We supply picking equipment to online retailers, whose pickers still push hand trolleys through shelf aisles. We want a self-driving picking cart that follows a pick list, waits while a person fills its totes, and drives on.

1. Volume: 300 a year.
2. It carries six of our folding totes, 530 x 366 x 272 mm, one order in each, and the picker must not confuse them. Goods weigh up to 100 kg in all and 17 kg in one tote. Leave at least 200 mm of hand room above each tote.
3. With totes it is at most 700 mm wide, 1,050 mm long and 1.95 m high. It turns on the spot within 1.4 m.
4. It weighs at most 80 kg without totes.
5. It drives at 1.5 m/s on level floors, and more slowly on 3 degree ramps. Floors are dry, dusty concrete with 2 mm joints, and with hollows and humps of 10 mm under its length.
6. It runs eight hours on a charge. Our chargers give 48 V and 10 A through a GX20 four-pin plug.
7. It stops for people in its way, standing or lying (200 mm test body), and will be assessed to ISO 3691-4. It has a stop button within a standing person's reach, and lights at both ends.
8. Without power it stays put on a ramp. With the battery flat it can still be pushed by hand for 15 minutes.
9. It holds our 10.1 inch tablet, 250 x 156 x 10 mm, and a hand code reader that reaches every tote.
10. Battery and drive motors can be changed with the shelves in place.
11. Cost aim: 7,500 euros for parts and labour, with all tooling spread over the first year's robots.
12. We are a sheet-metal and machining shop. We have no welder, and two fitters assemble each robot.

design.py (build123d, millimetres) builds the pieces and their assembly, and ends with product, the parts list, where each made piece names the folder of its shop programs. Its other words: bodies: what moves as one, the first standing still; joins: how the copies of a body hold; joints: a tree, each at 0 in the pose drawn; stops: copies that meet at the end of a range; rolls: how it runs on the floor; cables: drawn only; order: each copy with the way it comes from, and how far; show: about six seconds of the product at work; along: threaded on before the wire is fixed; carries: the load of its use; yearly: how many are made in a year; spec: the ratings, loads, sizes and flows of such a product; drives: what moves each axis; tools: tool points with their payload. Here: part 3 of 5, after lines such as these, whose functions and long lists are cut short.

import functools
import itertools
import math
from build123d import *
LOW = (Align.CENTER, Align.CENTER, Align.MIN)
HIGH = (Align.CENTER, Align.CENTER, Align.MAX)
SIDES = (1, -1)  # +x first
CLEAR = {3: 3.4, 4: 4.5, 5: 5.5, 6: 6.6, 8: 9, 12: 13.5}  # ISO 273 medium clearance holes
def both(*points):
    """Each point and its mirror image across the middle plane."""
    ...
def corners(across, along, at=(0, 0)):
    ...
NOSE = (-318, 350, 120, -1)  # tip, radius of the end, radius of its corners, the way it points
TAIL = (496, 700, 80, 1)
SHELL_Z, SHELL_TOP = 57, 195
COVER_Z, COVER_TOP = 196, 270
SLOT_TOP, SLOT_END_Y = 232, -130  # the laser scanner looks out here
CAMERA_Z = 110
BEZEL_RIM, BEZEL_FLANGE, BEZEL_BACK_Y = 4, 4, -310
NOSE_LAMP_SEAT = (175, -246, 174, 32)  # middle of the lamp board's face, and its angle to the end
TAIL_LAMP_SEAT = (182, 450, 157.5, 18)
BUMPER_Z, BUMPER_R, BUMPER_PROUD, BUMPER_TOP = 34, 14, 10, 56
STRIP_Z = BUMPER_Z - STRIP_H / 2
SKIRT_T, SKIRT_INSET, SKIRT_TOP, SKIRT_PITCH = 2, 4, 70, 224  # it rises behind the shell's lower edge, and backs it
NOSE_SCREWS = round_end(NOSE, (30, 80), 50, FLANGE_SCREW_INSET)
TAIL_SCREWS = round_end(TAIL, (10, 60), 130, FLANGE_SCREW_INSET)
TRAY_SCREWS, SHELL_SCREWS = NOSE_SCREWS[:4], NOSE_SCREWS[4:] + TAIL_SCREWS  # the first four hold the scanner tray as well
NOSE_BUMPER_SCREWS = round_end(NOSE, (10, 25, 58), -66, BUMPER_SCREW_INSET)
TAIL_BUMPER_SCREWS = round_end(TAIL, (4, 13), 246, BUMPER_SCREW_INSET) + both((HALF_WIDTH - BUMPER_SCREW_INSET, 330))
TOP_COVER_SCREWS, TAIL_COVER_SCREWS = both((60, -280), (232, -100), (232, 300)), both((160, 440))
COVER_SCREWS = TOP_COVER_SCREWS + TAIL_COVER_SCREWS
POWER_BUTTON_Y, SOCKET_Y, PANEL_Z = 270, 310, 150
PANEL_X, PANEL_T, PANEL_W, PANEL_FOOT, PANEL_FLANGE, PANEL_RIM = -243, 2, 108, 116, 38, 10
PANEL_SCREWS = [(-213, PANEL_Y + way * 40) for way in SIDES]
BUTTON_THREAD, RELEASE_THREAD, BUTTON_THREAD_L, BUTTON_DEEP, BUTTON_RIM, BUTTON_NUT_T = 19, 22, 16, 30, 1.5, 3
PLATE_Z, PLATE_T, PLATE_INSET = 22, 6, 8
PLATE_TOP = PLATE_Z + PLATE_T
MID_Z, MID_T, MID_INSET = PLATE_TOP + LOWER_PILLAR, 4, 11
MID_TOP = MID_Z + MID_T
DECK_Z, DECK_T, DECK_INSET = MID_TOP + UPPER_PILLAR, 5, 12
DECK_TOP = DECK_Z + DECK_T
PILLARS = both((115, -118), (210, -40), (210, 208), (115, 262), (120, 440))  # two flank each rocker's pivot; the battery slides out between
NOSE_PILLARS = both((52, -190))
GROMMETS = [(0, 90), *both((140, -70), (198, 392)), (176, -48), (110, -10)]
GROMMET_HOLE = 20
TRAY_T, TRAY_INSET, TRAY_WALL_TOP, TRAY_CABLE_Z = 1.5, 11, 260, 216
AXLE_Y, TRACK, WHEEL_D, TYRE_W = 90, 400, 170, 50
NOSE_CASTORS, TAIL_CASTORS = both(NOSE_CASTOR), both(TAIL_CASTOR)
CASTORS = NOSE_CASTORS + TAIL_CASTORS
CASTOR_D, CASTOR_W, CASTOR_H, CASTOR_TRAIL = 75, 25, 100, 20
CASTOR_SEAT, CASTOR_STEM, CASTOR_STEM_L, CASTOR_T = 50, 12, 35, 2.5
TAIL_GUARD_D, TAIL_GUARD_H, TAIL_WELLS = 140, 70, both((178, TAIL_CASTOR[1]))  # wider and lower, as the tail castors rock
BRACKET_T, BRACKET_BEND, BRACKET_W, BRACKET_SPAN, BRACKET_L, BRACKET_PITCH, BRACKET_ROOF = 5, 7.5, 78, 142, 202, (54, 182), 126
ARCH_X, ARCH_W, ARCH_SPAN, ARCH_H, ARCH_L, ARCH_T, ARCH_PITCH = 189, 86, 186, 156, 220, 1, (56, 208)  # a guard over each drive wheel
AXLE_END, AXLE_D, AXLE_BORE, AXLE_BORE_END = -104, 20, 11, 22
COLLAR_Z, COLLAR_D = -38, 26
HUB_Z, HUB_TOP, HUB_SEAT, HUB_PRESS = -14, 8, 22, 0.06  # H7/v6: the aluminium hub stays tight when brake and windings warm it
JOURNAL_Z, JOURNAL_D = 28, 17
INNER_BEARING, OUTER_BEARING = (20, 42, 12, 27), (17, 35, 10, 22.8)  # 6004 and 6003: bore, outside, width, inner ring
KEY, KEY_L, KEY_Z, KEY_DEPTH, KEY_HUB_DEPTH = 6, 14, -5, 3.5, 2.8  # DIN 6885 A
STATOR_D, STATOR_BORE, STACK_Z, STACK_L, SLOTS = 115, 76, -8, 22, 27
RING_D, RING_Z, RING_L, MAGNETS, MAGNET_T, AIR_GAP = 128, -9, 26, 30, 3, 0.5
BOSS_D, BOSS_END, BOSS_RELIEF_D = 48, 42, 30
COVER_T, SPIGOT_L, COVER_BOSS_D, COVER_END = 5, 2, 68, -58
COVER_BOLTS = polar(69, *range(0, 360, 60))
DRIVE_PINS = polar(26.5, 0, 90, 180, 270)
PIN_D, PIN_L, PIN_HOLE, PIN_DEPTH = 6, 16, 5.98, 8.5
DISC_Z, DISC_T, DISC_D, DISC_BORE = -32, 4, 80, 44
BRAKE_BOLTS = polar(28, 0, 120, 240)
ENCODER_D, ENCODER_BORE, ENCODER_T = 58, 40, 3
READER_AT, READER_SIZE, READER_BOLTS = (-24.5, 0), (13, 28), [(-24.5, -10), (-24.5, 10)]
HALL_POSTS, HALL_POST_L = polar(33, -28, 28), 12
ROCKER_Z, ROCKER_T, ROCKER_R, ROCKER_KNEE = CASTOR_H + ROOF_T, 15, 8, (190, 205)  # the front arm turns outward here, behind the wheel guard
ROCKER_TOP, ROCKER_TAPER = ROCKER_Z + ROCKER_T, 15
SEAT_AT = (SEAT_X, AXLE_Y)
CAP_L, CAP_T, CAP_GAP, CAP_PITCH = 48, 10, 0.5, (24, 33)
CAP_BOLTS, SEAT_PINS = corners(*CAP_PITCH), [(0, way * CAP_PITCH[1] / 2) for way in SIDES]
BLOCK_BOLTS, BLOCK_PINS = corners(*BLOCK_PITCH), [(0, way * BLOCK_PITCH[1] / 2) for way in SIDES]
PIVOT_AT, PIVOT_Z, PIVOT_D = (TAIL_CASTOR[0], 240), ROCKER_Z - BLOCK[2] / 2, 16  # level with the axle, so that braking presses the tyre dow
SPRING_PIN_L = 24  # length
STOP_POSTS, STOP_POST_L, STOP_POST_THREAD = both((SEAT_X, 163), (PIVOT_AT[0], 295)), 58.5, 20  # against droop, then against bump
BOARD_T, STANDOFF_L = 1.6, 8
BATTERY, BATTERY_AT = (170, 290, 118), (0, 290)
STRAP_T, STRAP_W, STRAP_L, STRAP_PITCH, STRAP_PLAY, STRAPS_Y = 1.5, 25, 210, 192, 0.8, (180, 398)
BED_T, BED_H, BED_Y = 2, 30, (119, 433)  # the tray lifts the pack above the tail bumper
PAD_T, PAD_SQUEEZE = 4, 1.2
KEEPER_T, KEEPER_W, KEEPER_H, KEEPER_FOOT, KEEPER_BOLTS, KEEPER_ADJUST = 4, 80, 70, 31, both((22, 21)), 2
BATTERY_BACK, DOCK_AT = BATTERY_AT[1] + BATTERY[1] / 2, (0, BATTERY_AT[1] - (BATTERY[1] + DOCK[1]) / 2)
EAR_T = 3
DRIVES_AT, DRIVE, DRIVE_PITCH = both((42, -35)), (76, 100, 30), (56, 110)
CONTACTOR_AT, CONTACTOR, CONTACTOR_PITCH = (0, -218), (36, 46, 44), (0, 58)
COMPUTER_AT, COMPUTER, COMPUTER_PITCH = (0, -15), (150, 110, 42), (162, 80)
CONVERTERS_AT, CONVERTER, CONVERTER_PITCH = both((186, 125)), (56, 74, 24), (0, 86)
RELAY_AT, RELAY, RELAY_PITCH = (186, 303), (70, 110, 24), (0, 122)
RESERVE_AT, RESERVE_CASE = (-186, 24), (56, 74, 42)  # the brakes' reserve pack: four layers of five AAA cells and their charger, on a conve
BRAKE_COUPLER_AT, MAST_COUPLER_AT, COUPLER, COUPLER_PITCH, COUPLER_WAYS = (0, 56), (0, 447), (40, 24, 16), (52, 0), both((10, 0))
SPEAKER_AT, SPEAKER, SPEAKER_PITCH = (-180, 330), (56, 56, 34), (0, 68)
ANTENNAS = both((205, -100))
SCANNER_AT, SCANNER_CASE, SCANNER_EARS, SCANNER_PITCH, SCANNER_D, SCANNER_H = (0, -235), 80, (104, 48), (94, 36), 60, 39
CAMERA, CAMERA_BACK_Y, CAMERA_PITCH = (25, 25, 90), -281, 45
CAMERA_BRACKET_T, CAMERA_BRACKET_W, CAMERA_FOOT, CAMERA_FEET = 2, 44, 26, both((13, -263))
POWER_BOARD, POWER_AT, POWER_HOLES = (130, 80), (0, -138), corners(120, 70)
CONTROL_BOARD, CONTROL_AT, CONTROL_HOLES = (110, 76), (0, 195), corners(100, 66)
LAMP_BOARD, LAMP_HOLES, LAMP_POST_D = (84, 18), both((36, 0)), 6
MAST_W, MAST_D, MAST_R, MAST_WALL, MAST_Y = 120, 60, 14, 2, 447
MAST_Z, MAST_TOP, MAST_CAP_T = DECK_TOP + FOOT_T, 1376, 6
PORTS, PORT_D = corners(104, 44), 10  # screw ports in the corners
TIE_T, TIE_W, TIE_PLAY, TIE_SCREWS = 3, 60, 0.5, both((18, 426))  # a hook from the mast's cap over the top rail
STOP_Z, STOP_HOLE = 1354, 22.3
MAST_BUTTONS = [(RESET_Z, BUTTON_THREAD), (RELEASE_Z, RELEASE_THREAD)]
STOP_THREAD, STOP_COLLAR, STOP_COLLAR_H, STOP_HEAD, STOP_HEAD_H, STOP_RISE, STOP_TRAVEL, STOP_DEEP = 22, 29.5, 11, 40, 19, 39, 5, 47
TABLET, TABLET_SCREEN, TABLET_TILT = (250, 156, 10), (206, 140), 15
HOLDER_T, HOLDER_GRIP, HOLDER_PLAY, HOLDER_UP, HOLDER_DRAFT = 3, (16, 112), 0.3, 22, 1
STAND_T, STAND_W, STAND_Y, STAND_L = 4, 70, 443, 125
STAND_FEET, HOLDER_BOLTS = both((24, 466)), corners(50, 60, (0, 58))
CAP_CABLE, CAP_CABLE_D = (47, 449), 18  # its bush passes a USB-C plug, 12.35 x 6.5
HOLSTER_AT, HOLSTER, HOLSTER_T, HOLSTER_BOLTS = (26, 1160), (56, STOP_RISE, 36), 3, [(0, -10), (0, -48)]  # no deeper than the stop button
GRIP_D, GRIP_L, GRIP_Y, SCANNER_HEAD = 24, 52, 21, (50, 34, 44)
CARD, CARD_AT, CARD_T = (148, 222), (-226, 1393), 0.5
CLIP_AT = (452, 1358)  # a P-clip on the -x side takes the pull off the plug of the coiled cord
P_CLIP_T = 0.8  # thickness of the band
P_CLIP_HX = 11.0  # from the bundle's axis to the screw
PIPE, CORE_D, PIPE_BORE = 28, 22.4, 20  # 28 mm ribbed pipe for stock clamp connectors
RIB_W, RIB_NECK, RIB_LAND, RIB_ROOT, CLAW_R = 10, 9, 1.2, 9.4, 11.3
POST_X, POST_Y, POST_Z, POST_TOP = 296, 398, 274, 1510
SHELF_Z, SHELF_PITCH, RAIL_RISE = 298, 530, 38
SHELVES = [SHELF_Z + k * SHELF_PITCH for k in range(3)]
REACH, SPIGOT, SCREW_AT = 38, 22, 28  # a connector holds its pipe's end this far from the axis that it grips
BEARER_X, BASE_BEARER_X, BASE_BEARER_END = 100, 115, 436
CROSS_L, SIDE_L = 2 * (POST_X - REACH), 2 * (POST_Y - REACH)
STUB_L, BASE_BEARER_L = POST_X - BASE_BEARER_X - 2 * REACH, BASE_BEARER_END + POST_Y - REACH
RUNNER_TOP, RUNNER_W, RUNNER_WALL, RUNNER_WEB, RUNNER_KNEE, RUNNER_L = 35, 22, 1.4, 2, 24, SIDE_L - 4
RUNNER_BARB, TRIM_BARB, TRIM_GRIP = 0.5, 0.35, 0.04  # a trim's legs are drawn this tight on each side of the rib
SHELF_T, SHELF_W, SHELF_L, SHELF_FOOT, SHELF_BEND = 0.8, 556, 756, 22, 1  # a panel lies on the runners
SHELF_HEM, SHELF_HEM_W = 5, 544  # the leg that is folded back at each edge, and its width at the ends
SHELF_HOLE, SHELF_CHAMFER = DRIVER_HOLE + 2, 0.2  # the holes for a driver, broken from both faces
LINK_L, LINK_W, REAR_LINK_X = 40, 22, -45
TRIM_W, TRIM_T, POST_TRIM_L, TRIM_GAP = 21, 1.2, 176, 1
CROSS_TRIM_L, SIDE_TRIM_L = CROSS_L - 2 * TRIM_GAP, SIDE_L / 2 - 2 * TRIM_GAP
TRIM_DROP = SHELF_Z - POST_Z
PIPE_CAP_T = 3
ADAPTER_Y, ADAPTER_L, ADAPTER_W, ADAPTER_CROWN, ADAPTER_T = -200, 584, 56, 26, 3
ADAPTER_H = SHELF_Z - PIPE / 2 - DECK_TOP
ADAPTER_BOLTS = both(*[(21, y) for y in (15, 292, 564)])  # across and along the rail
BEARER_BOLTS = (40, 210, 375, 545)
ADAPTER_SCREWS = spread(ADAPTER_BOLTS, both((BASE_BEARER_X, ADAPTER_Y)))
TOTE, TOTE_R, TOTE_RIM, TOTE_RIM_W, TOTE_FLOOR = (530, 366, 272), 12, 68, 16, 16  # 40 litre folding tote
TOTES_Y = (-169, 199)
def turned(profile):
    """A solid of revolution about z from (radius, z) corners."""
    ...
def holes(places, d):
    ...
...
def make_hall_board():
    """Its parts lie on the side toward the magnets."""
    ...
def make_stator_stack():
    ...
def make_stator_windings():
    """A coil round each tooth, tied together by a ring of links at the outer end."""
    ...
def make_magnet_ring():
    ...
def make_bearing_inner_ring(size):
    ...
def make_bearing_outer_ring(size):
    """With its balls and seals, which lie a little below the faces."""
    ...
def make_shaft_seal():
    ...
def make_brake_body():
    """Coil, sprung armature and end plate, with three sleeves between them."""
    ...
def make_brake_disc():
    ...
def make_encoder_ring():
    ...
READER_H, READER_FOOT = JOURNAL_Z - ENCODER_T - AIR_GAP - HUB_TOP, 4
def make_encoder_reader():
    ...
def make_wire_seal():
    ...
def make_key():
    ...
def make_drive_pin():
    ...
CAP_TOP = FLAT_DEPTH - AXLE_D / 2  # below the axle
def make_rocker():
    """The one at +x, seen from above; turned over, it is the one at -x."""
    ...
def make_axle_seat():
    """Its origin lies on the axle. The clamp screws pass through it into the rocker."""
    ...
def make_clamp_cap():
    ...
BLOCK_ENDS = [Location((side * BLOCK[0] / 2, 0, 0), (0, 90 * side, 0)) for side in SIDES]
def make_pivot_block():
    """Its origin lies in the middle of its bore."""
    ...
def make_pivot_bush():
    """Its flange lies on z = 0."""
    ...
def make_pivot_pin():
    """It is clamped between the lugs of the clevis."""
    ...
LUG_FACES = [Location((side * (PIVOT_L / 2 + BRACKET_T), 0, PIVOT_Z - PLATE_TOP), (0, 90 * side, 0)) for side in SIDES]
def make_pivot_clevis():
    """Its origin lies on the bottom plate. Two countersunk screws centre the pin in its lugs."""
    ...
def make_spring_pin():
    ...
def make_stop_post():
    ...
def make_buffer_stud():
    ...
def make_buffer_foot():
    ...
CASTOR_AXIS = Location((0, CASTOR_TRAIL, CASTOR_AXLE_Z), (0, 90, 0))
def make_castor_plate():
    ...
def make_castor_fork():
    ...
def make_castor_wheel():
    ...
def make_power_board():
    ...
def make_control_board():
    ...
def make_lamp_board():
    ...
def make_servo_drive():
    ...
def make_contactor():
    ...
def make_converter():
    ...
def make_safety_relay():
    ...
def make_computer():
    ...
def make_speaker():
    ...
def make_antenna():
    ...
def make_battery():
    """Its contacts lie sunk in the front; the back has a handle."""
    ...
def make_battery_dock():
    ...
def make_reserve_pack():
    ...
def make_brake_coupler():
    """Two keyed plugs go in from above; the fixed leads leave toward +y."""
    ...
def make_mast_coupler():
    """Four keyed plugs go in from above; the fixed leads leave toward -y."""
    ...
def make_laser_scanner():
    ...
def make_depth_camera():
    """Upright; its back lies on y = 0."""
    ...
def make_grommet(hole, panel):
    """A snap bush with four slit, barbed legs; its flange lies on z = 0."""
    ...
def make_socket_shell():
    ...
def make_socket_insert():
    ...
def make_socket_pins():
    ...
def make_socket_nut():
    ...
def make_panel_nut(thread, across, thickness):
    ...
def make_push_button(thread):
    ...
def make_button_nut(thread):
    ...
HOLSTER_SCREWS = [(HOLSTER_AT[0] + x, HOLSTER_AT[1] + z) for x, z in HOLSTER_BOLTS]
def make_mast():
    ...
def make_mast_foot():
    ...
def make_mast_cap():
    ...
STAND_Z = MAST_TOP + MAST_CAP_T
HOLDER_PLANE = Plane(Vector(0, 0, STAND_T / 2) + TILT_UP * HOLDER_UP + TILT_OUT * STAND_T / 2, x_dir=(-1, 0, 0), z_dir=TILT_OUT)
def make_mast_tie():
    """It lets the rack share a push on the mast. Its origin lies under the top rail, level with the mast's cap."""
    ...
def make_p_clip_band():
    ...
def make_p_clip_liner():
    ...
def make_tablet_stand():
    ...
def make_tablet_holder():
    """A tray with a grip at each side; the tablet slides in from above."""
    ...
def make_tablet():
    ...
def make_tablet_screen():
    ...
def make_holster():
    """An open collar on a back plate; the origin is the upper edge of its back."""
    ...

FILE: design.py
def make_hand_scanner():
    width, depth, height = SCANNER_HEAD
    with BuildPart() as scanner:
        with BuildSketch(Plane.XZ):
            Polygon((-width / 2, 0), (width / 2, 0), (width / 2, height), (0, height), (-width / 2, height / 3), align=None)
        extrude(amount=depth / 2, both=True)
        fillet(scanner.edges(), 6)
        add(turned([(0, 1), (GRIP_D / 2, 1), (GRIP_D / 2, 8 - GRIP_L), (GRIP_D / 2 - 6, -GRIP_L), (0, -GRIP_L)]))
    return scanner.part


STOP_NECK, STOP_BLOCK = 13, 38  # threaded length behind the collar, length of the contact blocks


def make_stop_body():
    with BuildPart() as body:
        Cylinder(STOP_COLLAR / 2, STOP_COLLAR_H, align=LOW)
        fillet(body.edges().group_by(Axis.Z)[-1], 1.2)
        Cylinder(STOP_THREAD / 2, STOP_NECK, align=HIGH)
        with Locations((0, 0, STOP_COLLAR_H)):
            Cylinder(0.41 * STOP_THREAD + 0.15, 2 * STOP_TRAVEL + 2, mode=Mode.SUBTRACT)
    return body.part


def make_stop_head():
    with BuildPart() as head:
        with Locations((0, 0, STOP_RISE)):
            Cylinder(STOP_HEAD / 2, STOP_HEAD_H, align=HIGH)
        fillet(head.edges().group_by(Axis.Z)[-1], STOP_HEAD_H / 2)
        fillet(head.edges().group_by(Axis.Z)[0], 1.5)
        with Locations((0, 0, STOP_COLLAR_H - 0.8)):
            Cylinder(0.41 * STOP_THREAD, STOP_RISE - STOP_COLLAR_H - 2, align=LOW)
    return head.part


def make_stop_nut():
    with BuildPart() as nut:
        with Locations((0, 0, -MAST_WALL)):
            Cylinder(14.5, 6, align=HIGH)
            with PolarLocations(14.5, 12):
                Cylinder(1.45, 6, align=HIGH, mode=Mode.SUBTRACT)
        Hole(STOP_THREAD / 2)
    return nut.part


def make_stop_contacts():
    with BuildPart() as contacts:
        with Locations((0, 0, -STOP_NECK)):
            Box(STOP_COLLAR, STOP_COLLAR, 6, align=HIGH)
        fillet(contacts.edges().filter_by(Axis.Z), 2)
        with Locations((0, 0, -STOP_DEEP)):
            with GridLocations(10, 0, 2, 1):
                Box(9.7, STOP_BLOCK, STOP_DEEP - STOP_NECK - 6, align=LOW)
            with Locations(*[(x, y, 8) for x, y in corners(10, STOP_BLOCK)]):  # the wires go in at the ends
                Box(4.5, 12, 4.5, mode=Mode.SUBTRACT)
            with GridLocations(10, STOP_BLOCK - 10, 2, 2):  # sunk terminal screws
                Cylinder(3.25, 6, mode=Mode.SUBTRACT)
                with Locations((0, 0, 2.2)):
                    Cylinder(2.75, 2.4)
                with Locations((0, 0, 1)):
                    Box(5.5, 1, 1.6, mode=Mode.SUBTRACT)
    return contacts.part


def make_code_card():
    with BuildPart() as card:
        with BuildSketch():
            RectangleRounded(*CARD, 4)
        extrude(amount=CARD_T)
    return card.part


# ================================================================ rack
def rib_corners(root):
    """One side of the undercut rib that points along +x, from this radius outward."""
    top, half, neck = PIPE / 2, RIB_W / 2, RIB_NECK / 2
    return [(root, neck), (top - RIB_LAND, neck), (top - RIB_LAND, half), (top - 0.4, half), (top, half - 0.4)]


def symmetric(side):
    """A closed outline from its half above the x axis."""
    return [*[(x, -y) for x, y in reversed(side)], *side][::-1]


def rib():
    with BuildSketch() as outline:
        Polygon(*symmetric(rib_corners(RIB_ROOT)[::-1])[::-1], align=None)
    return outline.sketch


@functools.cache
def pipe_section():
    with BuildSketch() as section:
        Circle(CORE_D / 2)
        with PolarLocations(0, 4):
            add(rib())
        Circle(PIPE_BORE / 2, mode=Mode.SUBTRACT)
    return section.sketch


def lengthwise(section, length):
    with BuildPart() as profile:
        extrude(section, amount=length, dir=(0, 0, 1))
    return profile.part


def make_post():
    return lengthwise(pipe_section(), POST_TOP - POST_Z)


def make_cross_rail():
    return lengthwise(pipe_section(), CROSS_L)


def make_side_rail():
    return lengthwise(pipe_section(), SIDE_L)


def make_stub_rail():
    return lengthwise(pipe_section(), STUB_L)


BEARER_THREADS = [ADAPTER_Y + along + POST_Y - REACH for along in BEARER_BOLTS]


def make_base_bearer():
    """Its +x rib points down and is tapped for the adapter rail."""
    with BuildPart() as bearer:
        extrude(pipe_section(), amount=BASE_BEARER_L)
        with BuildSketch(Plane.YZ):
            add(holes([(0, z) for z in BEARER_THREADS], 4))
        extrude(amount=PIPE, mode=Mode.SUBTRACT)
    return bearer.part


def clip_legs(barb, grip=0):
    """One of the two legs by which a plastic profile clips on a rib, from the rib's top round its barb to the outside."""
    top, half = PIPE / 2, RIB_W / 2
    return [(top, half - grip), (top - RIB_LAND, half - grip), (top - RIB_LAND, half - barb), (top - RIB_LAND - 0.3, half - barb), (CLAW_R, half + 0.1), (CLAW_R, half + 1), (top - 0.2, half + 1.2)]


def trim_section():
    top = PIPE / 2 + TRIM_T
    with BuildSketch() as section:
        Polygon(*symmetric([*clip_legs(TRIM_BARB, TRIM_GRIP), (top - 3.3, TRIM_W / 2 - 0.6), (top - 2.2, TRIM_W / 2), (top, RIB_W / 2 + 0.5)]), align=None)
    return section.sketch


def runner_section():
    """A web stands on the rib and carries the shelf panel; the two sides are long spring legs."""
    low, under, web, side = PIPE / 2, RUNNER_TOP - RUNNER_WALL, RUNNER_WEB / 2, RUNNER_W / 2
    with BuildSketch() as section:
        Polygon(*symmetric([(low, RIB_W / 2 - 1.5), (low + RUNNER_WALL, RIB_W / 2 - 1.5), (low + 2 * RUNNER_WALL, web), (under, web), (under, side - RUNNER_WALL), (RUNNER_KNEE, side - RUNNER_WALL),
                            *clip_legs(RUNNER_BARB), (RUNNER_KNEE - 0.4, side), (RUNNER_TOP - 1, side), (RUNNER_TOP, side - 1)]), align=None)
    return section.sketch


def make_post_trim():
    return lengthwise(trim_section(), POST_TRIM_L)


def make_cross_trim():
    return lengthwise(trim_section(), CROSS_TRIM_L)


def make_side_trim():
    return lengthwise(trim_section(), SIDE_TRIM_L)


def make_tote_runner():
    return lengthwise(runner_section(), RUNNER_L)


def shelf_hems(at, middle, way):
    """The sections of two hems that begin at either side, at this height of the sheet's middle, and fold back over it (1) or under it (-1)."""
    half, tip = SHELF_T / 2, at - SHELF_HEM
    centre = middle + way * (SHELF_BEND + half)
    outside, inside = centre + way * (SHELF_BEND + SHELF_T), centre + way * SHELF_BEND
    with BuildSketch() as hems:
        with BuildLine():
            ThreePointArc((at, middle - way * half), (at + SHELF_BEND + SHELF_T, centre), (at, outside))
            Polyline((at, outside), (tip, outside), (tip, inside), (at, inside))
            ThreePointArc((at, inside), (at + SHELF_BEND, centre), (at, middle + way * half))
            Line((at, middle + half), (at, middle - half))
        make_face()
        mirror(about=Plane.YZ)
    return hems.sketch


def shelf_holes():
    return [(x, y) for x, y in ADAPTER_SCREWS + TOP_COVER_SCREWS + NOSE_SCREWS + TAIL_SCREWS + UPPER_UNIT_SCREWS + CONTROL_POSTS if y < SHELF_L / 2]


def folded_shelf():
    """Its origin lies on the runners; both sides step down to the lower side rails, and reach in under the retaining rails. All four edges are hemmed."""
    web, top, foot = SHELF_W / 2, SHELF_T / 2, PIPE / 2 - RUNNER_TOP + SHELF_T / 2
    end, toe = SHELF_L / 2 - SHELF_BEND - SHELF_T, web + SHELF_FOOT - SHELF_BEND - SHELF_T
    with BuildPart() as panel:
        with BuildSketch(Plane.XZ):
            add(bent([(-toe, foot), (-web, foot), (-web, top), (web, top), (web, foot), (toe, foot)], SHELF_T, SHELF_BEND))
            add(shelf_hems(toe, foot, 1))
        extrude(amount=end, both=True)
        with BuildSketch(Plane.YZ):
            add(shelf_hems(end, top, -1))
        extrude(amount=SHELF_HEM_W / 2, both=True)
        with BuildSketch():
            with Locations(*both((POST_X, 0))):
                RectangleRounded(LINK_W + 4, LINK_L + 4, 2)
            add(holes(shelf_holes(), SHELF_HOLE))
        extrude(amount=RUNNER_TOP, both=True, mode=Mode.SUBTRACT)
    return panel.part


def make_shelf_panel():
    with BuildPart() as panel:
        add(folded_shelf())
        chamfer([edge for face in panel.faces().sort_by(SortBy.AREA)[-2:] for wire in face.inner_wires() for edge in wire.edges()], SHELF_CHAMFER)
    return panel.part


def adapter_section():
    """A hat with two lips that locate the bearer's rib."""
    t, crown, lip = ADAPTER_T, ADAPTER_CROWN / 2, RIB_W / 2 + 0.3
    half = [(0, ADAPTER_H - t), (crown - t, ADAPTER_H - t), (crown - t, 0), (ADAPTER_W / 2, 0), (ADAPTER_W / 2, t + 1), (crown, t + 1), (crown, ADAPTER_H), (lip + 2, ADAPTER_H),
            (lip + 2, ADAPTER_H + 2), (lip, ADAPTER_H + 2), (lip, ADAPTER_H), (0, ADAPTER_H)]
    with BuildSketch() as section:
        Polygon(*half[1:-1], *[(-x, y) for x, y in half[-2:0:-1]], align=None)
    return section.sketch

def make_adapter_rail():
    with BuildPart() as rail:
        extrude(Plane.XZ * adapter_section(), amount=ADAPTER_L, dir=(0, 1, 0))
        for places, d in ((ADAPTER_BOLTS, CLEAR[5]), ([(0, y) for y in BEARER_BOLTS], CLEAR[4])):
            extrude(holes(places, d), amount=ADAPTER_H, mode=Mode.SUBTRACT)
    return rail.part


def hex_key(across):
    with BuildSketch() as socket:
        RegularPolygon(across / 2, 6, major_radius=False)
    return socket.sketch


def make_pipe_connector():
    """Its claws grip a rib of the pipe along y, its spigot spreads in the pipe along z; one M5 screw, sunk toward +x, does both."""
    side = Plane((12.5, 0, SCREW_AT), z_dir=(1, 0, 0))
    with BuildPart() as connector:
        with BuildSketch(Plane.XY.offset(17)):
            RectangleRounded(25, 27, 6)
        extrude(amount=REACH - 17)
        with Locations((0, 0, CLAW_R)):
            Box(17, 25, 17 - CLAW_R, align=LOW)
        with Locations((0, 0, REACH)):
            Cylinder(PIPE_BORE / 2, SPIGOT, align=LOW)
        extrude(Plane(origin=(0, 0, 0), x_dir=(0, 0, 1), z_dir=(0, 1, 0)) * rib(), amount=PIPE, both=True, mode=Mode.SUBTRACT)
        with BuildSketch(side):
            Circle(6.5)
            Circle(4.25, mode=Mode.SUBTRACT)
            add(hex_key(4))
        extrude(amount=-4, mode=Mode.SUBTRACT)
    return connector.part


def make_rail_link():
    """It ties the lower rail, along z, to the retaining rail beside it at +x."""
    with BuildPart() as link:
        with BuildSketch():
            with Locations((RAIL_RISE / 2, 0)):
                RectangleRounded(RAIL_RISE - 2 * CLAW_R, LINK_W, 2)
            add(rib(), mode=Mode.SUBTRACT)
            with Locations(Location((RAIL_RISE, 0, 0), 180)):
                add(rib(), mode=Mode.SUBTRACT)
        extrude(amount=LINK_L / 2, both=True)
    return link.part


def make_cross_clamp():
    """It stands astride a base bearer, along y, and grips the rear retaining rail above it, which so carries the rear posts in plain bending"""
    with BuildPart() as clamp:
        with BuildSketch(Plane.XY.offset(CLAW_R)):
            RectangleRounded(LINK_W, LINK_W, 2)
        extrude(amount=RAIL_RISE - 2 * CLAW_R)
        Box(RIB_W, PIPE, PIPE, mode=Mode.SUBTRACT)
        extrude(Plane(origin=(0, 0, RAIL_RISE), x_dir=(0, 0, -1), z_dir=(1, 0, 0)) * rib(), amount=PIPE, both=True, mode=Mode.SUBTRACT)
    return clamp.part


def make_pipe_cap():
    with BuildPart() as cap:
        Cylinder(PIPE / 2 + 0.5, PIPE_CAP_T, align=LOW)
        fillet(cap.edges().group_by(Axis.Z)[-1], 2)
        Cylinder(PIPE_BORE / 2 + 0.045, 12, align=HIGH)
    return cap.part


TOTE_WALL_IN = 5  # the folding walls stand this far inside the rim


def make_tote_floor():
    with BuildPart() as floor:
        with BuildSketch():
            RectangleRounded(TOTE[0] - 4, TOTE[1] - 4, TOTE_R)
        extrude(amount=TOTE_FLOOR)
        with BuildSketch(Plane.XY.offset(4)):
            RectangleRounded(TOTE[0] - 22, TOTE[1] - 22, 4)
        extrude(amount=TOTE_FLOOR, mode=Mode.SUBTRACT)
        with Locations((0, 0, TOTE_FLOOR)):  # notches for the lower hinges
            with GridLocations(96, TOTE[1], 5, 2):
                Box(20, 2 * TOTE_WALL_IN + 4, 6, mode=Mode.SUBTRACT)
    return floor.part


def make_tote_walls():
    width, length, height = TOTE[0] - 2 * TOTE_WALL_IN, TOTE[1] - 2 * TOTE_WALL_IN, TOTE[2] - TOTE_RIM - TOTE_FLOOR
    with BuildPart() as walls:
        Box(width - 6, length - 6, height, align=LOW)
        with GridLocations(width - 26, length - 26, 2, 2):  # corner posts
            Box(26, 26, height, align=LOW)
        with Locations((0, 0, height / 2)):  # the hinge along the long walls, with its knuckles
            Box(width - 8, length, 16)
            with GridLocations(0, length, 1, 2):
                Box(width, 3, 2, mode=Mode.SUBTRACT)
                with GridLocations(width - 20, 0, 2, 1):  # cross ribs part the corner posts into pockets
                    with Locations(*[(0, 0, side * z) for side in SIDES for z in (26, 52, 78)]):
                        Box(12, 5, 22, mode=Mode.SUBTRACT)
            with GridLocations(140, 0, 3, 1):
                Box(26, length + 4, 12)
        with Locations(*both((22, 0, height), (180, 0, height))):  # knuckles of the upper hinge
            Box(22, length + 2, 8, align=HIGH)
        with BuildSketch(Plane.XZ):  # raised frames on the long walls
            with Locations((0, height / 4 - 2), (0, 3 * height / 4 + 2)):
                RectangleRounded(width - 100, height / 2 - 30, 10)
                RectangleRounded(width - 106, height / 2 - 36, 7, mode=Mode.SUBTRACT)
        extrude(amount=length / 2 - 1.5, both=True)
        Box(width - 11, length - 11, height, align=LOW, mode=Mode.SUBTRACT)
    return walls.part


def make_tote_rim():
    width, length, _ = TOTE
    with BuildPart() as rim:
        with BuildSketch():
            RectangleRounded(width, length, TOTE_R)
            RectangleRounded(width - 2 * TOTE_RIM_W, length - 2 * TOTE_RIM_W, 3, mode=Mode.SUBTRACT)
        extrude(amount=TOTE_RIM)
        with Locations((0, 0, TOTE_RIM / 2)):
            with GridLocations(width - 66, length, 2, 2):  # pockets at the corners
                Box(32, 22, TOTE_RIM - 12, mode=Mode.SUBTRACT)
            with GridLocations(0, length, 1, 2):  # sunk panels along the sides
                Box(width - 112, 4, TOTE_RIM - 10, mode=Mode.SUBTRACT)
        with Locations((0, 0, 9)):  # a bar for a lid's hook in each pocket
            with GridLocations(width - 66, length - 16, 2, 2):
                Cylinder(5, 34, rotation=(0, 90, 0))
        with BuildSketch(*[Plane.YZ.offset(side * (width / 2 - 2)) for side in SIDES]):  # the short sides reach down beside the hand holds
            Polygon((-125, 0), (-105, -14), (105, -14), (125, 0), align=None)
        extrude(amount=2, both=True)
        with GridLocations(width, 0, 2, 1):  # hand holds
            Box(24, 150, 76, mode=Mode.SUBTRACT)
            with Locations((0, 0, TOTE_RIM - 16)):
                Box(20, 150, 18, mode=Mode.SUBTRACT)
    return rim.part


# ================================================================ fasteners; the face that bears on the work is z = 0
KEY_SIZE = {3: 2, 4: 2.5, 5: 3, 6: 4, 8: 5}


def screw(head, d, length, top, key):
    with BuildPart() as bolt:
        add(turned([(0, -length), (0.39 * d, -length), (d / 2, 0.11 * d - length), *head, (0, top)]))
        extrude(hex_key(key).moved(Pos(0, 0, top)), amount=-0.35 * d, mode=Mode.SUBTRACT)
    return bolt.part


def make_button_screw(d, length):
    r, k = {3: 5.7, 4: 7.6, 5: 9.5, 6: 10.5, 8: 14}[d] / 2, 0.55 * d
    return screw([(d / 2, 0), (r, 0), (r, 0.15 * k), (0.9 * r, 0.4 * k), (0.7 * r, 0.75 * k), (0.45 * r, k)], d, length, k, KEY_SIZE[d])


def make_cap_screw(d, length):
    r = {4: 7, 6: 10}[d] / 2
    return screw([(d / 2, 0), (r, 0), (r, 0.9 * d), (0.9 * r, d)], d, length, d, {4: 3, 6: 5}[d])


def make_sunk_screw(d, length):
    return screw([(d / 2, -0.62 * d), (1.12 * d, 0)], d, length, 0, KEY_SIZE[d])


def make_tapping_screw(d, length):
    r, k = 0.95 * d, 0.83 * d
    return turned([(0, -length), (0.1 * d, -length), (d / 2, 0.8 * d - length), (d / 2, 0), (r, 0), (r, 0.58 * k), (0.68 * r, k), (0, k)])


def make_thumb_screw(d, length):
    return turned([(0, -length), (0.39 * d, -length), (d / 2, 0.11 * d - length), (d / 2, 0), (2 * d - 0.5, 0), (2 * d, 0.5), (2 * d, 4.5), (2 * d - 0.5, 5), (0, 5)])


def make_lock_nut(d, across):
    with BuildPart() as nut:
        add(make_panel_nut(d, across, 0.9 * d))
        add(turned([(d / 2, 0.9 * d), (0.47 * across, 0.9 * d), (0.4 * across, 1.2 * d), (d / 2, 1.2 * d)]))
    return nut.part


def make_standoff(length):
    with BuildPart() as standoff:
        Cylinder(0.59 * 5.5, length, align=LOW)
        chamfer(standoff.edges().filter_by(GeomType.CIRCLE), 0.44)
        with BuildSketch():
            RegularPolygon(5.5 / 2, 6, major_radius=False, rotation=30)
        extrude(amount=length, mode=Mode.INTERSECT)
        with Locations((0, 0, length)):
            Cylinder(1.5, 6, align=HIGH, mode=Mode.SUBTRACT)
        Cylinder(1.175, 0.75, align=HIGH)
        with Locations((0, 0, -0.75)):
            Cylinder(1.5, 5.25, align=HIGH)
        chamfer(standoff.edges().group_by(Axis.Z)[0], 0.3)
    return standoff.part


# ================================================================ where everything stands
UP, DOWN, FORE, AFT = (0, 0, 1), (0, 0, -1), (0, -1, 0), (0, 1, 0)
ENDS = (-1, 1)  # nose first


def on(points, z):
    return [Pos(x, y, z) for x, y in points]


def under(points, z):
    return [Location((x, y, z), (180, 0, 0)) for x, y in points]


def frame(origin, z_dir, x_dir):
    return Plane(origin, x_dir=x_dir, z_dir=z_dir).location


def within(parents, children):
    return [parent * child for parent in parents for child in children]


MOTORS = [frame((side * TRACK / 2, AXLE_Y, WHEEL_D / 2), (side, 0, 0), (0, side, 0)) for side in SIDES]
SEATS, PIVOTS, CLEVISES = on(both(SEAT_AT), WHEEL_D / 2), on(both(PIVOT_AT), PIVOT_Z), on(both(PIVOT_AT), PLATE_TOP)
ROCKERS = [Pos(0, 0, ROCKER_Z), Location((0, 0, ROCKER_TOP), (0, 180, 0))]
HALL_Z = HUB_TOP + HALL_POST_L + BOARD_T
INNER_BEARING_Z = COLLAR_Z - INNER_BEARING[2]
CASTOR_TOPS = on(CASTORS, CASTOR_H)
BATTERY_Z, STRAP_Z = PLATE_TOP + BED_H, PLATE_TOP + BED_T
POWER_Z, CONTROL_Z = PLATE_TOP + STANDOFF_L, MID_TOP + STANDOFF_L
LAMP_SEATS = [lamp_seat(seat, end, side) for seat, end in ((NOSE_LAMP_SEAT, NOSE), (TAIL_LAMP_SEAT, TAIL)) for side in SIDES]
MAST_BACK = MAST_Y + MAST_D / 2
STOP_PLACE = frame((0, MAST_BACK, STOP_Z), AFT, UP)  # the contact blocks lie level, and take their wires from both sides
HOLDER_PLACE = Pos(0, STAND_Y, STAND_Z) * HOLDER_PLANE.location
TABLET_PLACE = HOLDER_PLACE * Pos(0, HOLDER_T + TABLET[1] / 2, HOLDER_T)
CLIP_PLACE = frame((-MAST_W / 2, *CLIP_AT), (-1, 0, 0), FORE)
GRIP_AT = (HOLSTER_AT[0], MAST_BACK + GRIP_Y, HOLSTER_AT[1])
SOCKET_PLACE, POWER_BUTTON_PLACE = frame((PANEL_X + PANEL_T, SOCKET_Y, PANEL_Z), (-1, 0, 0), FORE), frame((PANEL_X, POWER_BUTTON_Y, PANEL_Z), (-1, 0, 0), FORE)
RESET_PLACE, RELEASE_PLACE = [frame((MAST_W / 2, MAST_Y, z), (1, 0, 0), UP) for z, _ in MAST_BUTTONS]

POSTS = [(side, end) for end in ENDS for side in SIDES]
CROSS_RAILS = [(end, z + rise) for z in SHELVES for end in ENDS for rise in (0, RAIL_RISE) if (end, z + rise) != (1, SHELF_Z)]  # the base bearers cut the lowest rear one in two stubs
SIDE_RAILS = [(side, z + rise) for z in SHELVES for side in SIDES for rise in (0, RAIL_RISE)]
BEARERS = [(side * BEARER_X, z) for z in SHELVES[1:] for side in SIDES]
BASE_BEARERS = [(side * BASE_BEARER_X, SHELF_Z) for side in SIDES]
CROSS_CONNECTORS = [frame((side * POST_X, end * POST_Y, z), (-side, 0, 0), (0, end, 0)) for end, z in CROSS_RAILS for side in SIDES]
SIDE_CONNECTORS = [frame((side * POST_X, end * POST_Y, z), (0, -end, 0), (side, 0, 0)) for side, z in SIDE_RAILS for end in ENDS]
BEARER_CONNECTORS = [*[frame((x, end * POST_Y, z), (0, -end, 0), DOWN) for x, z in BEARERS for end in ENDS], *[frame((x, -POST_Y, z), AFT, DOWN) for x, z in BASE_BEARERS]]
STUB_CONNECTORS = [frame((side * x, POST_Y, SHELF_Z), (side * way, 0, 0), head) for side in SIDES for x, way, head in ((POST_X, -1, AFT), (BASE_BEARER_X, 1, DOWN))]
PIPE_CAPS = [*on(corners(2 * POST_X, 2 * POST_Y), POST_TOP), *under(corners(2 * POST_X, 2 * POST_Y), POST_Z), *[frame((x, BASE_BEARER_END, z), AFT, UP) for x, z in BASE_BEARERS]]
TOTES = [Pos(0, y, z + RUNNER_TOP + SHELF_T) for z in SHELVES for y in TOTES_Y]
LINKS = [*[frame((side * POST_X, 0, z), AFT, UP) for side, z in SIDE_RAILS[::2]], *[frame((REAR_LINK_X, POST_Y, z), (1, 0, 0), UP) for z in SHELVES[1:]]]
# Each tote place has its colour: shelf, end of the rack, finish
COLOURS = {"Brown": (0, -1, "#6b342c plastic"), "Yellow": (1, -1, "#e6d21e plastic"), "Green": (2, -1, "#62aa2c plastic"),
           "Teal": (0, 1, "#1f5a78 plastic"), "Blue": (1, 1, "#1736a8 plastic"), "White": (2, 1, "#e4e6e8 plastic")}


def post_trims(colour):
    shelf, end, _ = COLOURS[colour]
    return [frame((side * POST_X, end * POST_Y, SHELVES[shelf] - TRIM_DROP), UP, outward) for side in SIDES for outward in ((side, 0, 0), (0, end, 0))]


def side_trims(colour):
    shelf, end, _ = COLOURS[colour]
    return [frame((side * POST_X, end * (SIDE_L / 2 - TRIM_GAP), SHELVES[shelf]), (0, -end, 0), (side, 0, 0)) for side in SIDES]


def cross_trim_place(colour):
    shelf, end, _ = COLOURS[colour]
    return frame((-CROSS_TRIM_L / 2, end * POST_Y, SHELVES[shelf]), (1, 0, 0), (0, end, 0))


if __name__ == "__main__":
    lower_pillar, upper_pillar, castor_bracket, strap, pad, grommet = make_lower_pillar(), make_upper_pillar(), make_castor_bracket(), make_battery_strap(), make_battery_pad(), make_grommet(GROMMET_HOLE, MID_T)
    castor_plate, castor_fork, castor_wheel, castor_guard, wheel_guard = make_castor_plate(), make_castor_fork(), make_castor_wheel(), make_castor_guard(), make_wheel_guard()
    castor_nut, thumb_screw, drum_plug, tail_guard, castor_roof = make_lock_nut(CASTOR_STEM, 18), make_thumb_screw(6, 10), make_drum_plug(), make_tail_castor_guard(), make_castor_roof()
    shelf_panel, cross_clamp = make_shelf_panel(), make_cross_clamp()
    axle, key, stator_hub, stack, windings, hall_board, reader = make_axle(), make_key(), make_stator_hub(), make_stator_stack(), make_stator_windings(), make_hall_board(), make_encoder_reader()
    drum, side_cover, tyre, magnets, encoder_ring, seal, pin = make_drum(), make_side_cover(), make_tyre(), make_magnet_ring(), make_encoder_ring(), make_shaft_seal(), make_drive_pin()
    brake, disc = make_brake_body(), make_brake_disc()
    inner_6004, outer_6004 = make_bearing_inner_ring(INNER_BEARING), make_bearing_outer_ring(INNER_BEARING)
    inner_6003, outer_6003 = make_bearing_inner_ring(OUTER_BEARING), make_bearing_outer_ring(OUTER_BEARING)
    rocker, axle_seat, clamp_cap, pivot_block, bush, pivot_pin = make_rocker(), make_axle_seat(), make_clamp_cap(), make_pivot_block(), make_pivot_bush(), make_pivot_pin()
    clevis, spring_pin, stop_post, buffer, buffer_stud = make_pivot_clevis(), make_spring_pin(), make_stop_post(), make_buffer_foot(), make_buffer_stud()
    wire_seal, skirt = make_wire_seal(), make_skirt()
    servo_drive, converter, antenna, lamp_board = make_servo_drive(), make_converter(), make_antenna(), make_lamp_board()
    push_button, button_nut = make_push_button(BUTTON_THREAD), make_button_nut(BUTTON_THREAD)
    post, cross_rail, side_rail, stub_rail, base_bearer, adapter_rail = make_post(), make_cross_rail(), make_side_rail(), make_stub_rail(), make_base_bearer(), make_adapter_rail()
    connector, link, pipe_cap, runner = make_pipe_connector(), make_rail_link(), make_pipe_cap(), make_tote_runner()
    post_trim, side_trim, cross_trim = make_post_trim(), make_side_trim(), make_cross_trim()
    tote_floor, tote_walls, tote_rim = make_tote_floor(), make_tote_walls(), make_tote_rim()
    m3x6, m3x10, m4x6, m4x8, m4x10 = make_button_screw(3, 6), make_button_screw(3, 10), make_button_screw(4, 6), make_button_screw(4, 8), make_button_screw(4, 10)
    m5x8, m5x10, m5x12 = make_button_screw(5, 8), make_button_screw(5, 10), make_button_screw(5, 12)
    m6x10, m6x16 = make_button_screw(6, 10), make_button_screw(6, 16)
    cap_m4x12, cap_m4x25, cap_m6x30, cap_m6x45 = make_cap_screw(4, 12), make_cap_screw(4, 25), make_cap_screw(6, 30), make_cap_screw(6, 45)
    sunk_m4x8, sunk_m6x20, tapping_screw = make_sunk_screw(4, 8), make_sunk_screw(6, 20), make_tapping_screw(2.2, 6.5)
    standoff, hall_post = make_standoff(STANDOFF_L), make_standoff(HALL_POST_L)

    assembly = Compound(children=[
        Pos(0, 0, PLATE_Z) * make_bottom_plate(),  # Bottom plate-1
        Pos(0, 0, MID_Z) * make_middle_plate(),  # Middle plate-1
        Pos(0, 0, DECK_Z) * make_load_deck(),  # Load deck-1
        *[place * lower_pillar for place in on(PILLARS + NOSE_PILLARS, PLATE_TOP)],  # Lower pillar
        *[place * upper_pillar for place in on(PILLARS, MID_TOP)],  # Upper pillar
        *[place * m6x16 for place in under(PILLARS + NOSE_PILLARS + STOP_POSTS, PLATE_Z) + on(NOSE_PILLARS, MID_TOP)],  # Pillar screw
        *[place * sunk_m6x20 for place in on(PILLARS, DECK_TOP)],  # Deck screw
        *[place * grommet for place in on(GROMMETS, MID_TOP)],  # Grommet

        *[Pos(0, 0, PLATE_TOP) * place * castor_bracket for place in BRACKETS],  # Castor bracket
        *[place * m6x10 for place in on(BRACKET_SCREWS, PLATE_TOP + BRACKET_T)],  # Bracket screw
        *[place * castor_plate for place in CASTOR_TOPS],  # Castor plate
        *[place * castor_fork for place in CASTOR_TOPS],  # Castor fork
        *[place * CASTOR_AXIS * castor_wheel for place in CASTOR_TOPS],  # Castor wheel
        *[place * castor_nut for place in on(NOSE_CASTORS, CASTOR_H + BRACKET_T) + on(TAIL_CASTORS, ROCKER_TOP)],  # Castor nut
        *[place * castor_guard for place in on(NOSE_CASTORS, PLATE_Z)],  # Castor guard
        *[place * tail_guard for place in on(TAIL_WELLS, PLATE_Z)],  # Tail castor guard
        *[place * castor_roof for place in on(TAIL_CASTORS, CASTOR_H)],  # Castor roof
        *[place * wheel_guard for place in on(both((ARCH_X, AXLE_Y)), PLATE_TOP)],  # Wheel guard
        *[place * m4x6 for place in on(ARCH_SCREWS, PLATE_TOP + ARCH_T)],  # Guard screw

        *[place * stop_post for place in on(STOP_POSTS, PLATE_TOP)],  # Stop post
        *[place * buffer_stud for place in under(STOP_POSTS, PLATE_TOP + STOP_POST_L)],  # Buffer stud
        *[place * buffer for place in under(STOP_POSTS, PLATE_TOP + STOP_POST_L)],  # Buffer
        *[place * clevis for place in CLEVISES],  # Pivot clevis
        *[place * m6x10 for place in on(CLEVIS_SCREWS, PLATE_TOP + BRACKET_T)],  # Clevis screw
        *[place * Rot(0, 90, 0) * pivot_pin for place in PIVOTS],  # Pivot pin
        *[place * sunk_m6x20 for place in within(CLEVISES, LUG_FACES)],  # Pivot screw
        *[place * rocker for place in ROCKERS],  # Rocker
        *[place * pivot_block for place in PIVOTS],  # Pivot block
        *[place * bush for place in within(PIVOTS, BLOCK_ENDS)],  # Pivot bush
        *[place * cap_m6x30 for place in within(PIVOTS, on(BLOCK_BOLTS, ROCKER_TOP - PIVOT_Z))],  # Block screw
        *[place * spring_pin for place in on([(side * x, y) for side in SIDES for x, y in ROCKER_PINS], ROCKER_Z + SPRING_PIN_L / 2) + on(PLATE_PINS, PLATE_Z + SPRING_PIN_L)],  # Spring pin
        *[place * axle_seat for place in SEATS],  # Axle seat
        *[place * Pos(0, 0, CAP_TOP - CAP_T) * clamp_cap for place in SEATS],  # Clamp cap
        *[place * cap_m6x45 for place in within(SEATS, under(CAP_BOLTS, CAP_TOP - CAP_T))],  # Clamp screw

        *[place * axle for place in MOTORS],  # Axle
        *[place * Pos(0, 0, AXLE_END) * wire_seal for place in MOTORS],  # Wire seal
        *[place * frame((0, KEY_DEPTH - HUB_SEAT / 2, KEY_Z), FORE, UP) * key for place in MOTORS],  # Key
        *[place * stator_hub for place in MOTORS],  # Stator hub
        *[place * Pos(0, 0, STACK_Z) * stack for place in MOTORS],  # Stator stack
        *[place * Pos(0, 0, STACK_Z) * windings for place in MOTORS],  # Stator windings
        *[place * brake for place in MOTORS],  # Brake body
        *[place * Pos(0, 0, DISC_Z) * disc for place in MOTORS],  # Brake disc
        *[place * cap_m4x25 for place in within(MOTORS, on(BRAKE_BOLTS, HUB_TOP - BRAKE_BOLT_SINK))],  # Brake screw
        *[place * Pos(0, 0, HUB_TOP) * reader for place in MOTORS],  # Encoder reader
        *[place * m3x10 for place in within(MOTORS, on(READER_BOLTS, HUB_TOP + READER_FOOT))],  # Reader screw
        *[place * hall_post for place in within(MOTORS, on(HALL_POSTS, HUB_TOP))],  # Hall post
        *[place * hall_board for place in within(MOTORS, under([(0, 0)], HALL_Z))],  # Hall board
        *[place * m3x6 for place in within(MOTORS, on(HALL_POSTS, HALL_Z))],  # Hall screw
        *[place * Pos(0, 0, INNER_BEARING_Z) * inner_6004 for place in MOTORS],  # Cover bearing inner ring
        *[place * Pos(0, 0, INNER_BEARING_Z) * outer_6004 for place in MOTORS],  # Cover bearing outer ring
        *[place * Pos(0, 0, JOURNAL_Z) * inner_6003 for place in MOTORS],  # Drum bearing inner ring
        *[place * Pos(0, 0, JOURNAL_Z) * outer_6003 for place in MOTORS],  # Drum bearing outer ring
        *[place * side_cover for place in MOTORS],  # Side cover
        *[place * Pos(0, 0, COVER_END) * seal for place in MOTORS],  # Shaft seal
        *[place * pin for place in within(MOTORS, on(DRIVE_PINS, COVER_FACE - PIN_DEPTH))],  # Brake drive pin
        *[place * drum for place in MOTORS],  # Drum
        *[place * Pos(0, 0, RING_Z) * magnets for place in MOTORS],  # Rotor magnet ring
        *[place * Pos(0, 0, JOURNAL_Z - ENCODER_T) * encoder_ring for place in MOTORS],  # Encoder ring
        *[place * tyre for place in MOTORS],  # Tyre
        *[place * Pos(0, 0, BOSS_END) * drum_plug for place in MOTORS],  # Drum plug
        *[place * cap_m4x12 for place in within(MOTORS, under(COVER_BOLTS, COLLAR_Z - COVER_T))],  # Side cover screw

        Pos(0, 0, PLATE_TOP) * make_battery_tray(),  # Battery tray-1
        Pos(*BATTERY_AT, BATTERY_Z) * make_battery(),  # Battery-1
        Pos(*DOCK_AT, BATTERY_Z) * make_battery_dock(),  # Battery dock-1
        *[place * m4x8 for place in on(DOCK_SCREWS, BATTERY_Z + EAR_T)],  # Dock screw
        *[Pos(0, y, STRAP_Z) * strap for y in STRAPS_Y],  # Battery strap
        *[Pos(0, y, STRAP_Z + STRAP_H - PAD_T) * pad for y in STRAPS_Y],  # Battery pad
        *[place * m6x10 for place in on(STRAP_SCREWS, STRAP_Z + STRAP_T)],  # Strap screw
        Pos(0, BATTERY_BACK, PLATE_TOP) * make_battery_keeper(),  # Battery keeper-1
        *[place * thumb_screw for place in on(KEEPER_SCREWS, PLATE_TOP + KEEPER_T)],  # Keeper screw
        Pos(*BRAKE_COUPLER_AT, PLATE_TOP) * make_brake_coupler(),  # Brake coupler-1
        Pos(*MAST_COUPLER_AT, MID_TOP) * make_mast_coupler(),  # Mast coupler-1
        Pos(*RESERVE_AT, MID_TOP) * make_reserve_pack(),  # Brake reserve pack-1
        *[place * servo_drive for place in on(DRIVES_AT, PLATE_TOP)],  # Servo drive
        Pos(*CONTACTOR_AT, PLATE_TOP) * make_contactor(),  # Contactor-1
        Pos(*POWER_AT, POWER_Z) * make_power_board(),  # Power board-1
        Pos(*CONTROL_AT, CONTROL_Z) * make_control_board(),  # Control board-1
        *[place * standoff for place in on(POWER_POSTS, PLATE_TOP) + on(CONTROL_POSTS, MID_TOP)],  # Standoff
        *[place * m3x6 for place in on(POWER_POSTS, POWER_Z + BOARD_T) + on(CONTROL_POSTS, CONTROL_Z + BOARD_T)],  # Board screw
        Pos(*COMPUTER_AT, MID_TOP) * make_computer(),  # Computer-1
        Pos(*CONVERTERS_AT[0], MID_TOP) * converter,  # Converter 24 V-1
        Pos(*CONVERTERS_AT[1], MID_TOP) * converter,  # Converter 12 V-1
        Pos(*RELAY_AT, MID_TOP) * make_safety_relay(),  # Safety relay-1
        Pos(*SPEAKER_AT, MID_TOP) * make_speaker(),  # Speaker-1
        Pos(*SCANNER_AT, MID_TOP) * make_laser_scanner(),  # Laser scanner-1
        *[place * antenna for place in on(ANTENNAS, MID_TOP)],  # Antenna
        *[place * m4x8 for place in on(LOWER_UNIT_SCREWS, PLATE_TOP + EAR_T) + on(UPPER_UNIT_SCREWS, MID_TOP + EAR_T)],  # Unit screw
        Pos(0, CAMERA_BACK_Y, PLATE_TOP) * make_camera_bracket(),  # Camera bracket-1
        Pos(0, CAMERA_BACK_Y, CAMERA_Z) * make_depth_camera(),  # Depth camera-1

        *[frame((x, CAMERA_BACK_Y + CAMERA_BRACKET_T, z), AFT, UP) * m3x6 for x, z in ears((0, CAMERA_PITCH), (0, CAMERA_Z))],  # Camera screw
        *[place * m4x8 for place in on(CAMERA_FEET, PLATE_TOP + CAMERA_BRACKET_T)],  # Camera foot screw

        Pos(0, 0, 0) * make_nose_bumper(),  # Nose bumper-1
        Pos(0, 0, 0) * make_tail_bumper(),  # Tail bumper-1
        Pos(0, 0, STRIP_Z) * make_nose_contact_strip(),  # Nose contact strip-1
        Pos(0, 0, STRIP_Z) * make_tail_contact_strip(),  # Tail contact strip-1
        Pos(0, 0, STRIP_Z) * make_nose_bumper_core(),  # Nose bumper core-1
        Pos(0, 0, STRIP_Z) * make_tail_bumper_core(),  # Tail bumper core-1
        *[place * m5x12 for place in on(NOSE_BUMPER_SCREWS + TAIL_BUMPER_SCREWS, BUMPER_Z)],  # Bumper screw
        *[frame((0, AXLE_Y, PLATE_TOP), UP, (side, 0, 0)) * skirt for side in SIDES],  # Skirt
        *[place * m5x8 for place in on(SKIRT_SCREWS, PLATE_TOP + SKIRT_T)],  # Skirt screw
        Pos(0, 0, 0) * make_nose_shell(),  # Nose shell-1
        Pos(0, 0, 0) * make_tail_shell(),  # Tail shell-1
        Pos(0, 0, SHELL_TOP) * make_scanner_tray(),  # Scanner tray-1
        frame((0, SLOT_END_Y, TRAY_CABLE_Z), FORE, UP) * make_grommet(GROMMET_HOLE, TRAY_T),  # Tray grommet-1
        *[place * m4x10 for place in on(TRAY_SCREWS, SHELL_TOP + TRAY_T)],  # Tray screw
        *[place * m4x8 for place in on(SHELL_SCREWS, SHELL_TOP)],  # Shell screw
        Pos(0, 0, 0) * make_top_cover(),  # Top cover-1
        Pos(0, 0, 0) * make_tail_cover(),  # Tail cover-1
        *[place * m4x8 for place in on(COVER_SCREWS, COVER_TOP)],  # Top cover screw
        Pos(0, 0, 0) * make_nose_lens_right(),  # Right nose lens-1
        Pos(0, 0, 0) * make_nose_lens_left(),  # Left nose lens-1
        Pos(0, 0, 0) * make_tail_lens_right(),  # Right tail lens-1
        Pos(0, 0, 0) * make_tail_lens_left(),  # Left tail lens-1
        *[place * Pos(0, 0, -BOARD_T) * lamp_board for place in LAMP_SEATS],  # Lamp board
        *[place * tapping_screw for place in within(LAMP_SEATS, under(LAMP_HOLES, -BOARD_T))],  # Lamp screw
        Pos(0, 0, 0) * make_camera_bezel(),  # Camera bezel-1
        frame((0, BEZEL_BACK_Y, CAMERA_Z), FORE, (1, 0, 0)) * make_camera_window(),  # Camera window-1
        Pos(0, 0, MID_Z) * make_service_panel(),  # Service panel-1
        *[place * m4x6 for place in under(PANEL_SCREWS, MID_Z - PANEL_T)],  # Panel screw
        SOCKET_PLACE * make_socket_shell(),  # Charge socket-1
        SOCKET_PLACE * make_socket_insert(),  # Socket insert-1
        SOCKET_PLACE * make_socket_pins(),  # Socket pins-1
        SOCKET_PLACE * make_socket_nut(),  # Socket nut-1
        *[place * push_button for place in (POWER_BUTTON_PLACE, RESET_PLACE)],  # Push button
        *[place * Pos(0, 0, -wall - BUTTON_NUT_T) * button_nut for place, wall in ((POWER_BUTTON_PLACE, PANEL_T), (RESET_PLACE, MAST_WALL))],  # Button nut
        RELEASE_PLACE * make_push_button(RELEASE_THREAD),  # Brake release button-1
        RELEASE_PLACE * Pos(0, 0, -MAST_WALL - BUTTON_NUT_T) * make_button_nut(RELEASE_THREAD),  # Release button nut-1

        Pos(0, MAST_Y, DECK_TOP) * make_mast_foot(),  # Mast foot-1
        *[place * m5x12 for place in on(FOOT_SCREWS, MAST_Z)],  # Mast foot screw
        Pos(0, MAST_Y, MAST_Z) * make_mast(),  # Mast-1
        Pos(0, MAST_Y, MAST_TOP) * make_mast_cap(),  # Mast cap-1
        Pos(*CAP_CABLE, STAND_Z) * make_grommet(CAP_CABLE_D, MAST_CAP_T),  # Cap grommet-1
        *[Pos(0, MAST_Y, 0) * place * sunk_m6x20 for place in under(PORTS, DECK_TOP) + on(PORTS, STAND_Z)],  # Mast screw
        STOP_PLACE * make_stop_body(),  # Stop button body-1
        STOP_PLACE * make_stop_head(),  # Stop button head-1
        STOP_PLACE * make_stop_nut(),  # Stop button nut-1
        STOP_PLACE * make_stop_contacts(),  # Stop button contacts-1
        Pos(0, POST_Y, STAND_Z) * make_mast_tie(),  # Mast tie-1
        *[place * m5x8 for place in on(TIE_SCREWS, STAND_Z + TIE_T)],  # Tie screw
        CLIP_PLACE * make_p_clip_band(),  # Cord clip band-1
        CLIP_PLACE * make_p_clip_liner(),  # Cord clip liner-1
        CLIP_PLACE * Pos(P_CLIP_HX, 0, 2 * P_CLIP_T + 0.2) * m5x8,  # Clip screw-1
        Pos(0, STAND_Y, STAND_Z) * make_tablet_stand(),  # Tablet stand-1
        *[place * m5x10 for place in on(STAND_FEET, STAND_Z + STAND_T)],  # Stand screw
        HOLDER_PLACE * make_tablet_holder(),  # Tablet holder-1
        *[HOLDER_PLACE * place * sunk_m4x8 for place in on(HOLDER_BOLTS, HOLDER_T)],  # Holder screw
        TABLET_PLACE * make_tablet(),  # Tablet-1
        TABLET_PLACE * Pos(0, 0, TABLET[2] - 1) * make_tablet_screen(),  # Tablet screen-1
        Pos(HOLSTER_AT[0], MAST_BACK, HOLSTER_AT[1]) * make_holster(),  # Holster-1
        *[frame((x, MAST_BACK + HOLSTER_T, z), AFT, UP) * m4x8 for x, z in HOLSTER_SCREWS],  # Holster screw
        Pos(*GRIP_AT) * make_hand_scanner(),  # Hand code reader-1

        *[Pos(side * POST_X, end * POST_Y, POST_Z) * post for side, end in POSTS],  # Post
        *[frame((-CROSS_L / 2, end * POST_Y, z), (1, 0, 0), UP) * cross_rail for end, z in CROSS_RAILS],  # Cross rail
        *[frame((x, -SIDE_L / 2, z), AFT, UP) * side_rail for x, z in [(side * POST_X, z) for side, z in SIDE_RAILS] + BEARERS],  # Side rail
        *[frame((side * (BASE_BEARER_X + REACH), POST_Y, SHELF_Z), (side, 0, 0), UP) * stub_rail for side in SIDES],  # Stub rail
        *[frame((x, -SIDE_L / 2, z), AFT, DOWN) * base_bearer for x, z in BASE_BEARERS],  # Base bearer
        *[place * connector for place in CROSS_CONNECTORS + SIDE_CONNECTORS + BEARER_CONNECTORS + STUB_CONNECTORS],  # Pipe connector
        *[place * link for place in LINKS],  # Rail link
        *[place * cross_clamp for place in on(both((BASE_BEARER_X, POST_Y)), SHELF_Z)],  # Cross clamp
        *[place * pipe_cap for place in PIPE_CAPS],  # Pipe cap
        *[place * adapter_rail for place in on(both((BASE_BEARER_X, ADAPTER_Y)), DECK_TOP)],  # Adapter rail
        *[place * m4x8 for place in under([(x, ADAPTER_Y + y) for x, _ in BASE_BEARERS for y in BEARER_BOLTS], DECK_TOP + ADAPTER_H - ADAPTER_T)],  # Bearer screw
        *[place * m5x10 for place in on(ADAPTER_SCREWS, DECK_TOP + ADAPTER_T + 1)],  # Adapter screw
        *[frame((x, -RUNNER_L / 2, z), AFT, UP) * runner for x, z in BASE_BEARERS + BEARERS],  # Tote runner
        *[Pos(0, 0, z + RUNNER_TOP) * shelf_panel for z in SHELVES],  # Shelf panel
        *[place * post_trim for place in post_trims("Brown")],  # Brown post trim
        *[place * post_trim for place in post_trims("Yellow")],  # Yellow post trim
        *[place * post_trim for place in post_trims("Green")],  # Green post trim
        *[place * post_trim for place in post_trims("Teal")],  # Teal post trim
        *[place * post_trim for place in post_trims("Blue")],  # Blue post trim
        *[place * post_trim for place in post_trims("White")],  # White post trim
        *[place * side_trim for place in side_trims("Brown")],  # Brown side trim
        *[place * side_trim for place in side_trims("Yellow")],  # Yellow side trim
        *[place * side_trim for place in side_trims("Green")],  # Green side trim
        *[place * side_trim for place in side_trims("Teal")],  # Teal side trim
        *[place * side_trim for place in side_trims("Blue")],  # Blue side trim
        *[place * side_trim for place in side_trims("White")],  # White side trim
        cross_trim_place("Brown") * cross_trim,  # Brown cross trim-1
        cross_trim_place("Yellow") * cross_trim,  # Yellow cross trim-1
        cross_trim_place("Green") * cross_trim,  # Green cross trim-1
        cross_trim_place("Blue") * cross_trim,  # Blue cross trim-1
        cross_trim_place("White") * cross_trim,  # White cross trim-1
        frame((CARD_AT[0], POST_Y + PIPE / 2 + TRIM_T, CARD_AT[1]), AFT, (-1, 0, 0)) * make_code_card(),  # Code card-1
        *[place * tote_floor for place in TOTES],  # Tote floor
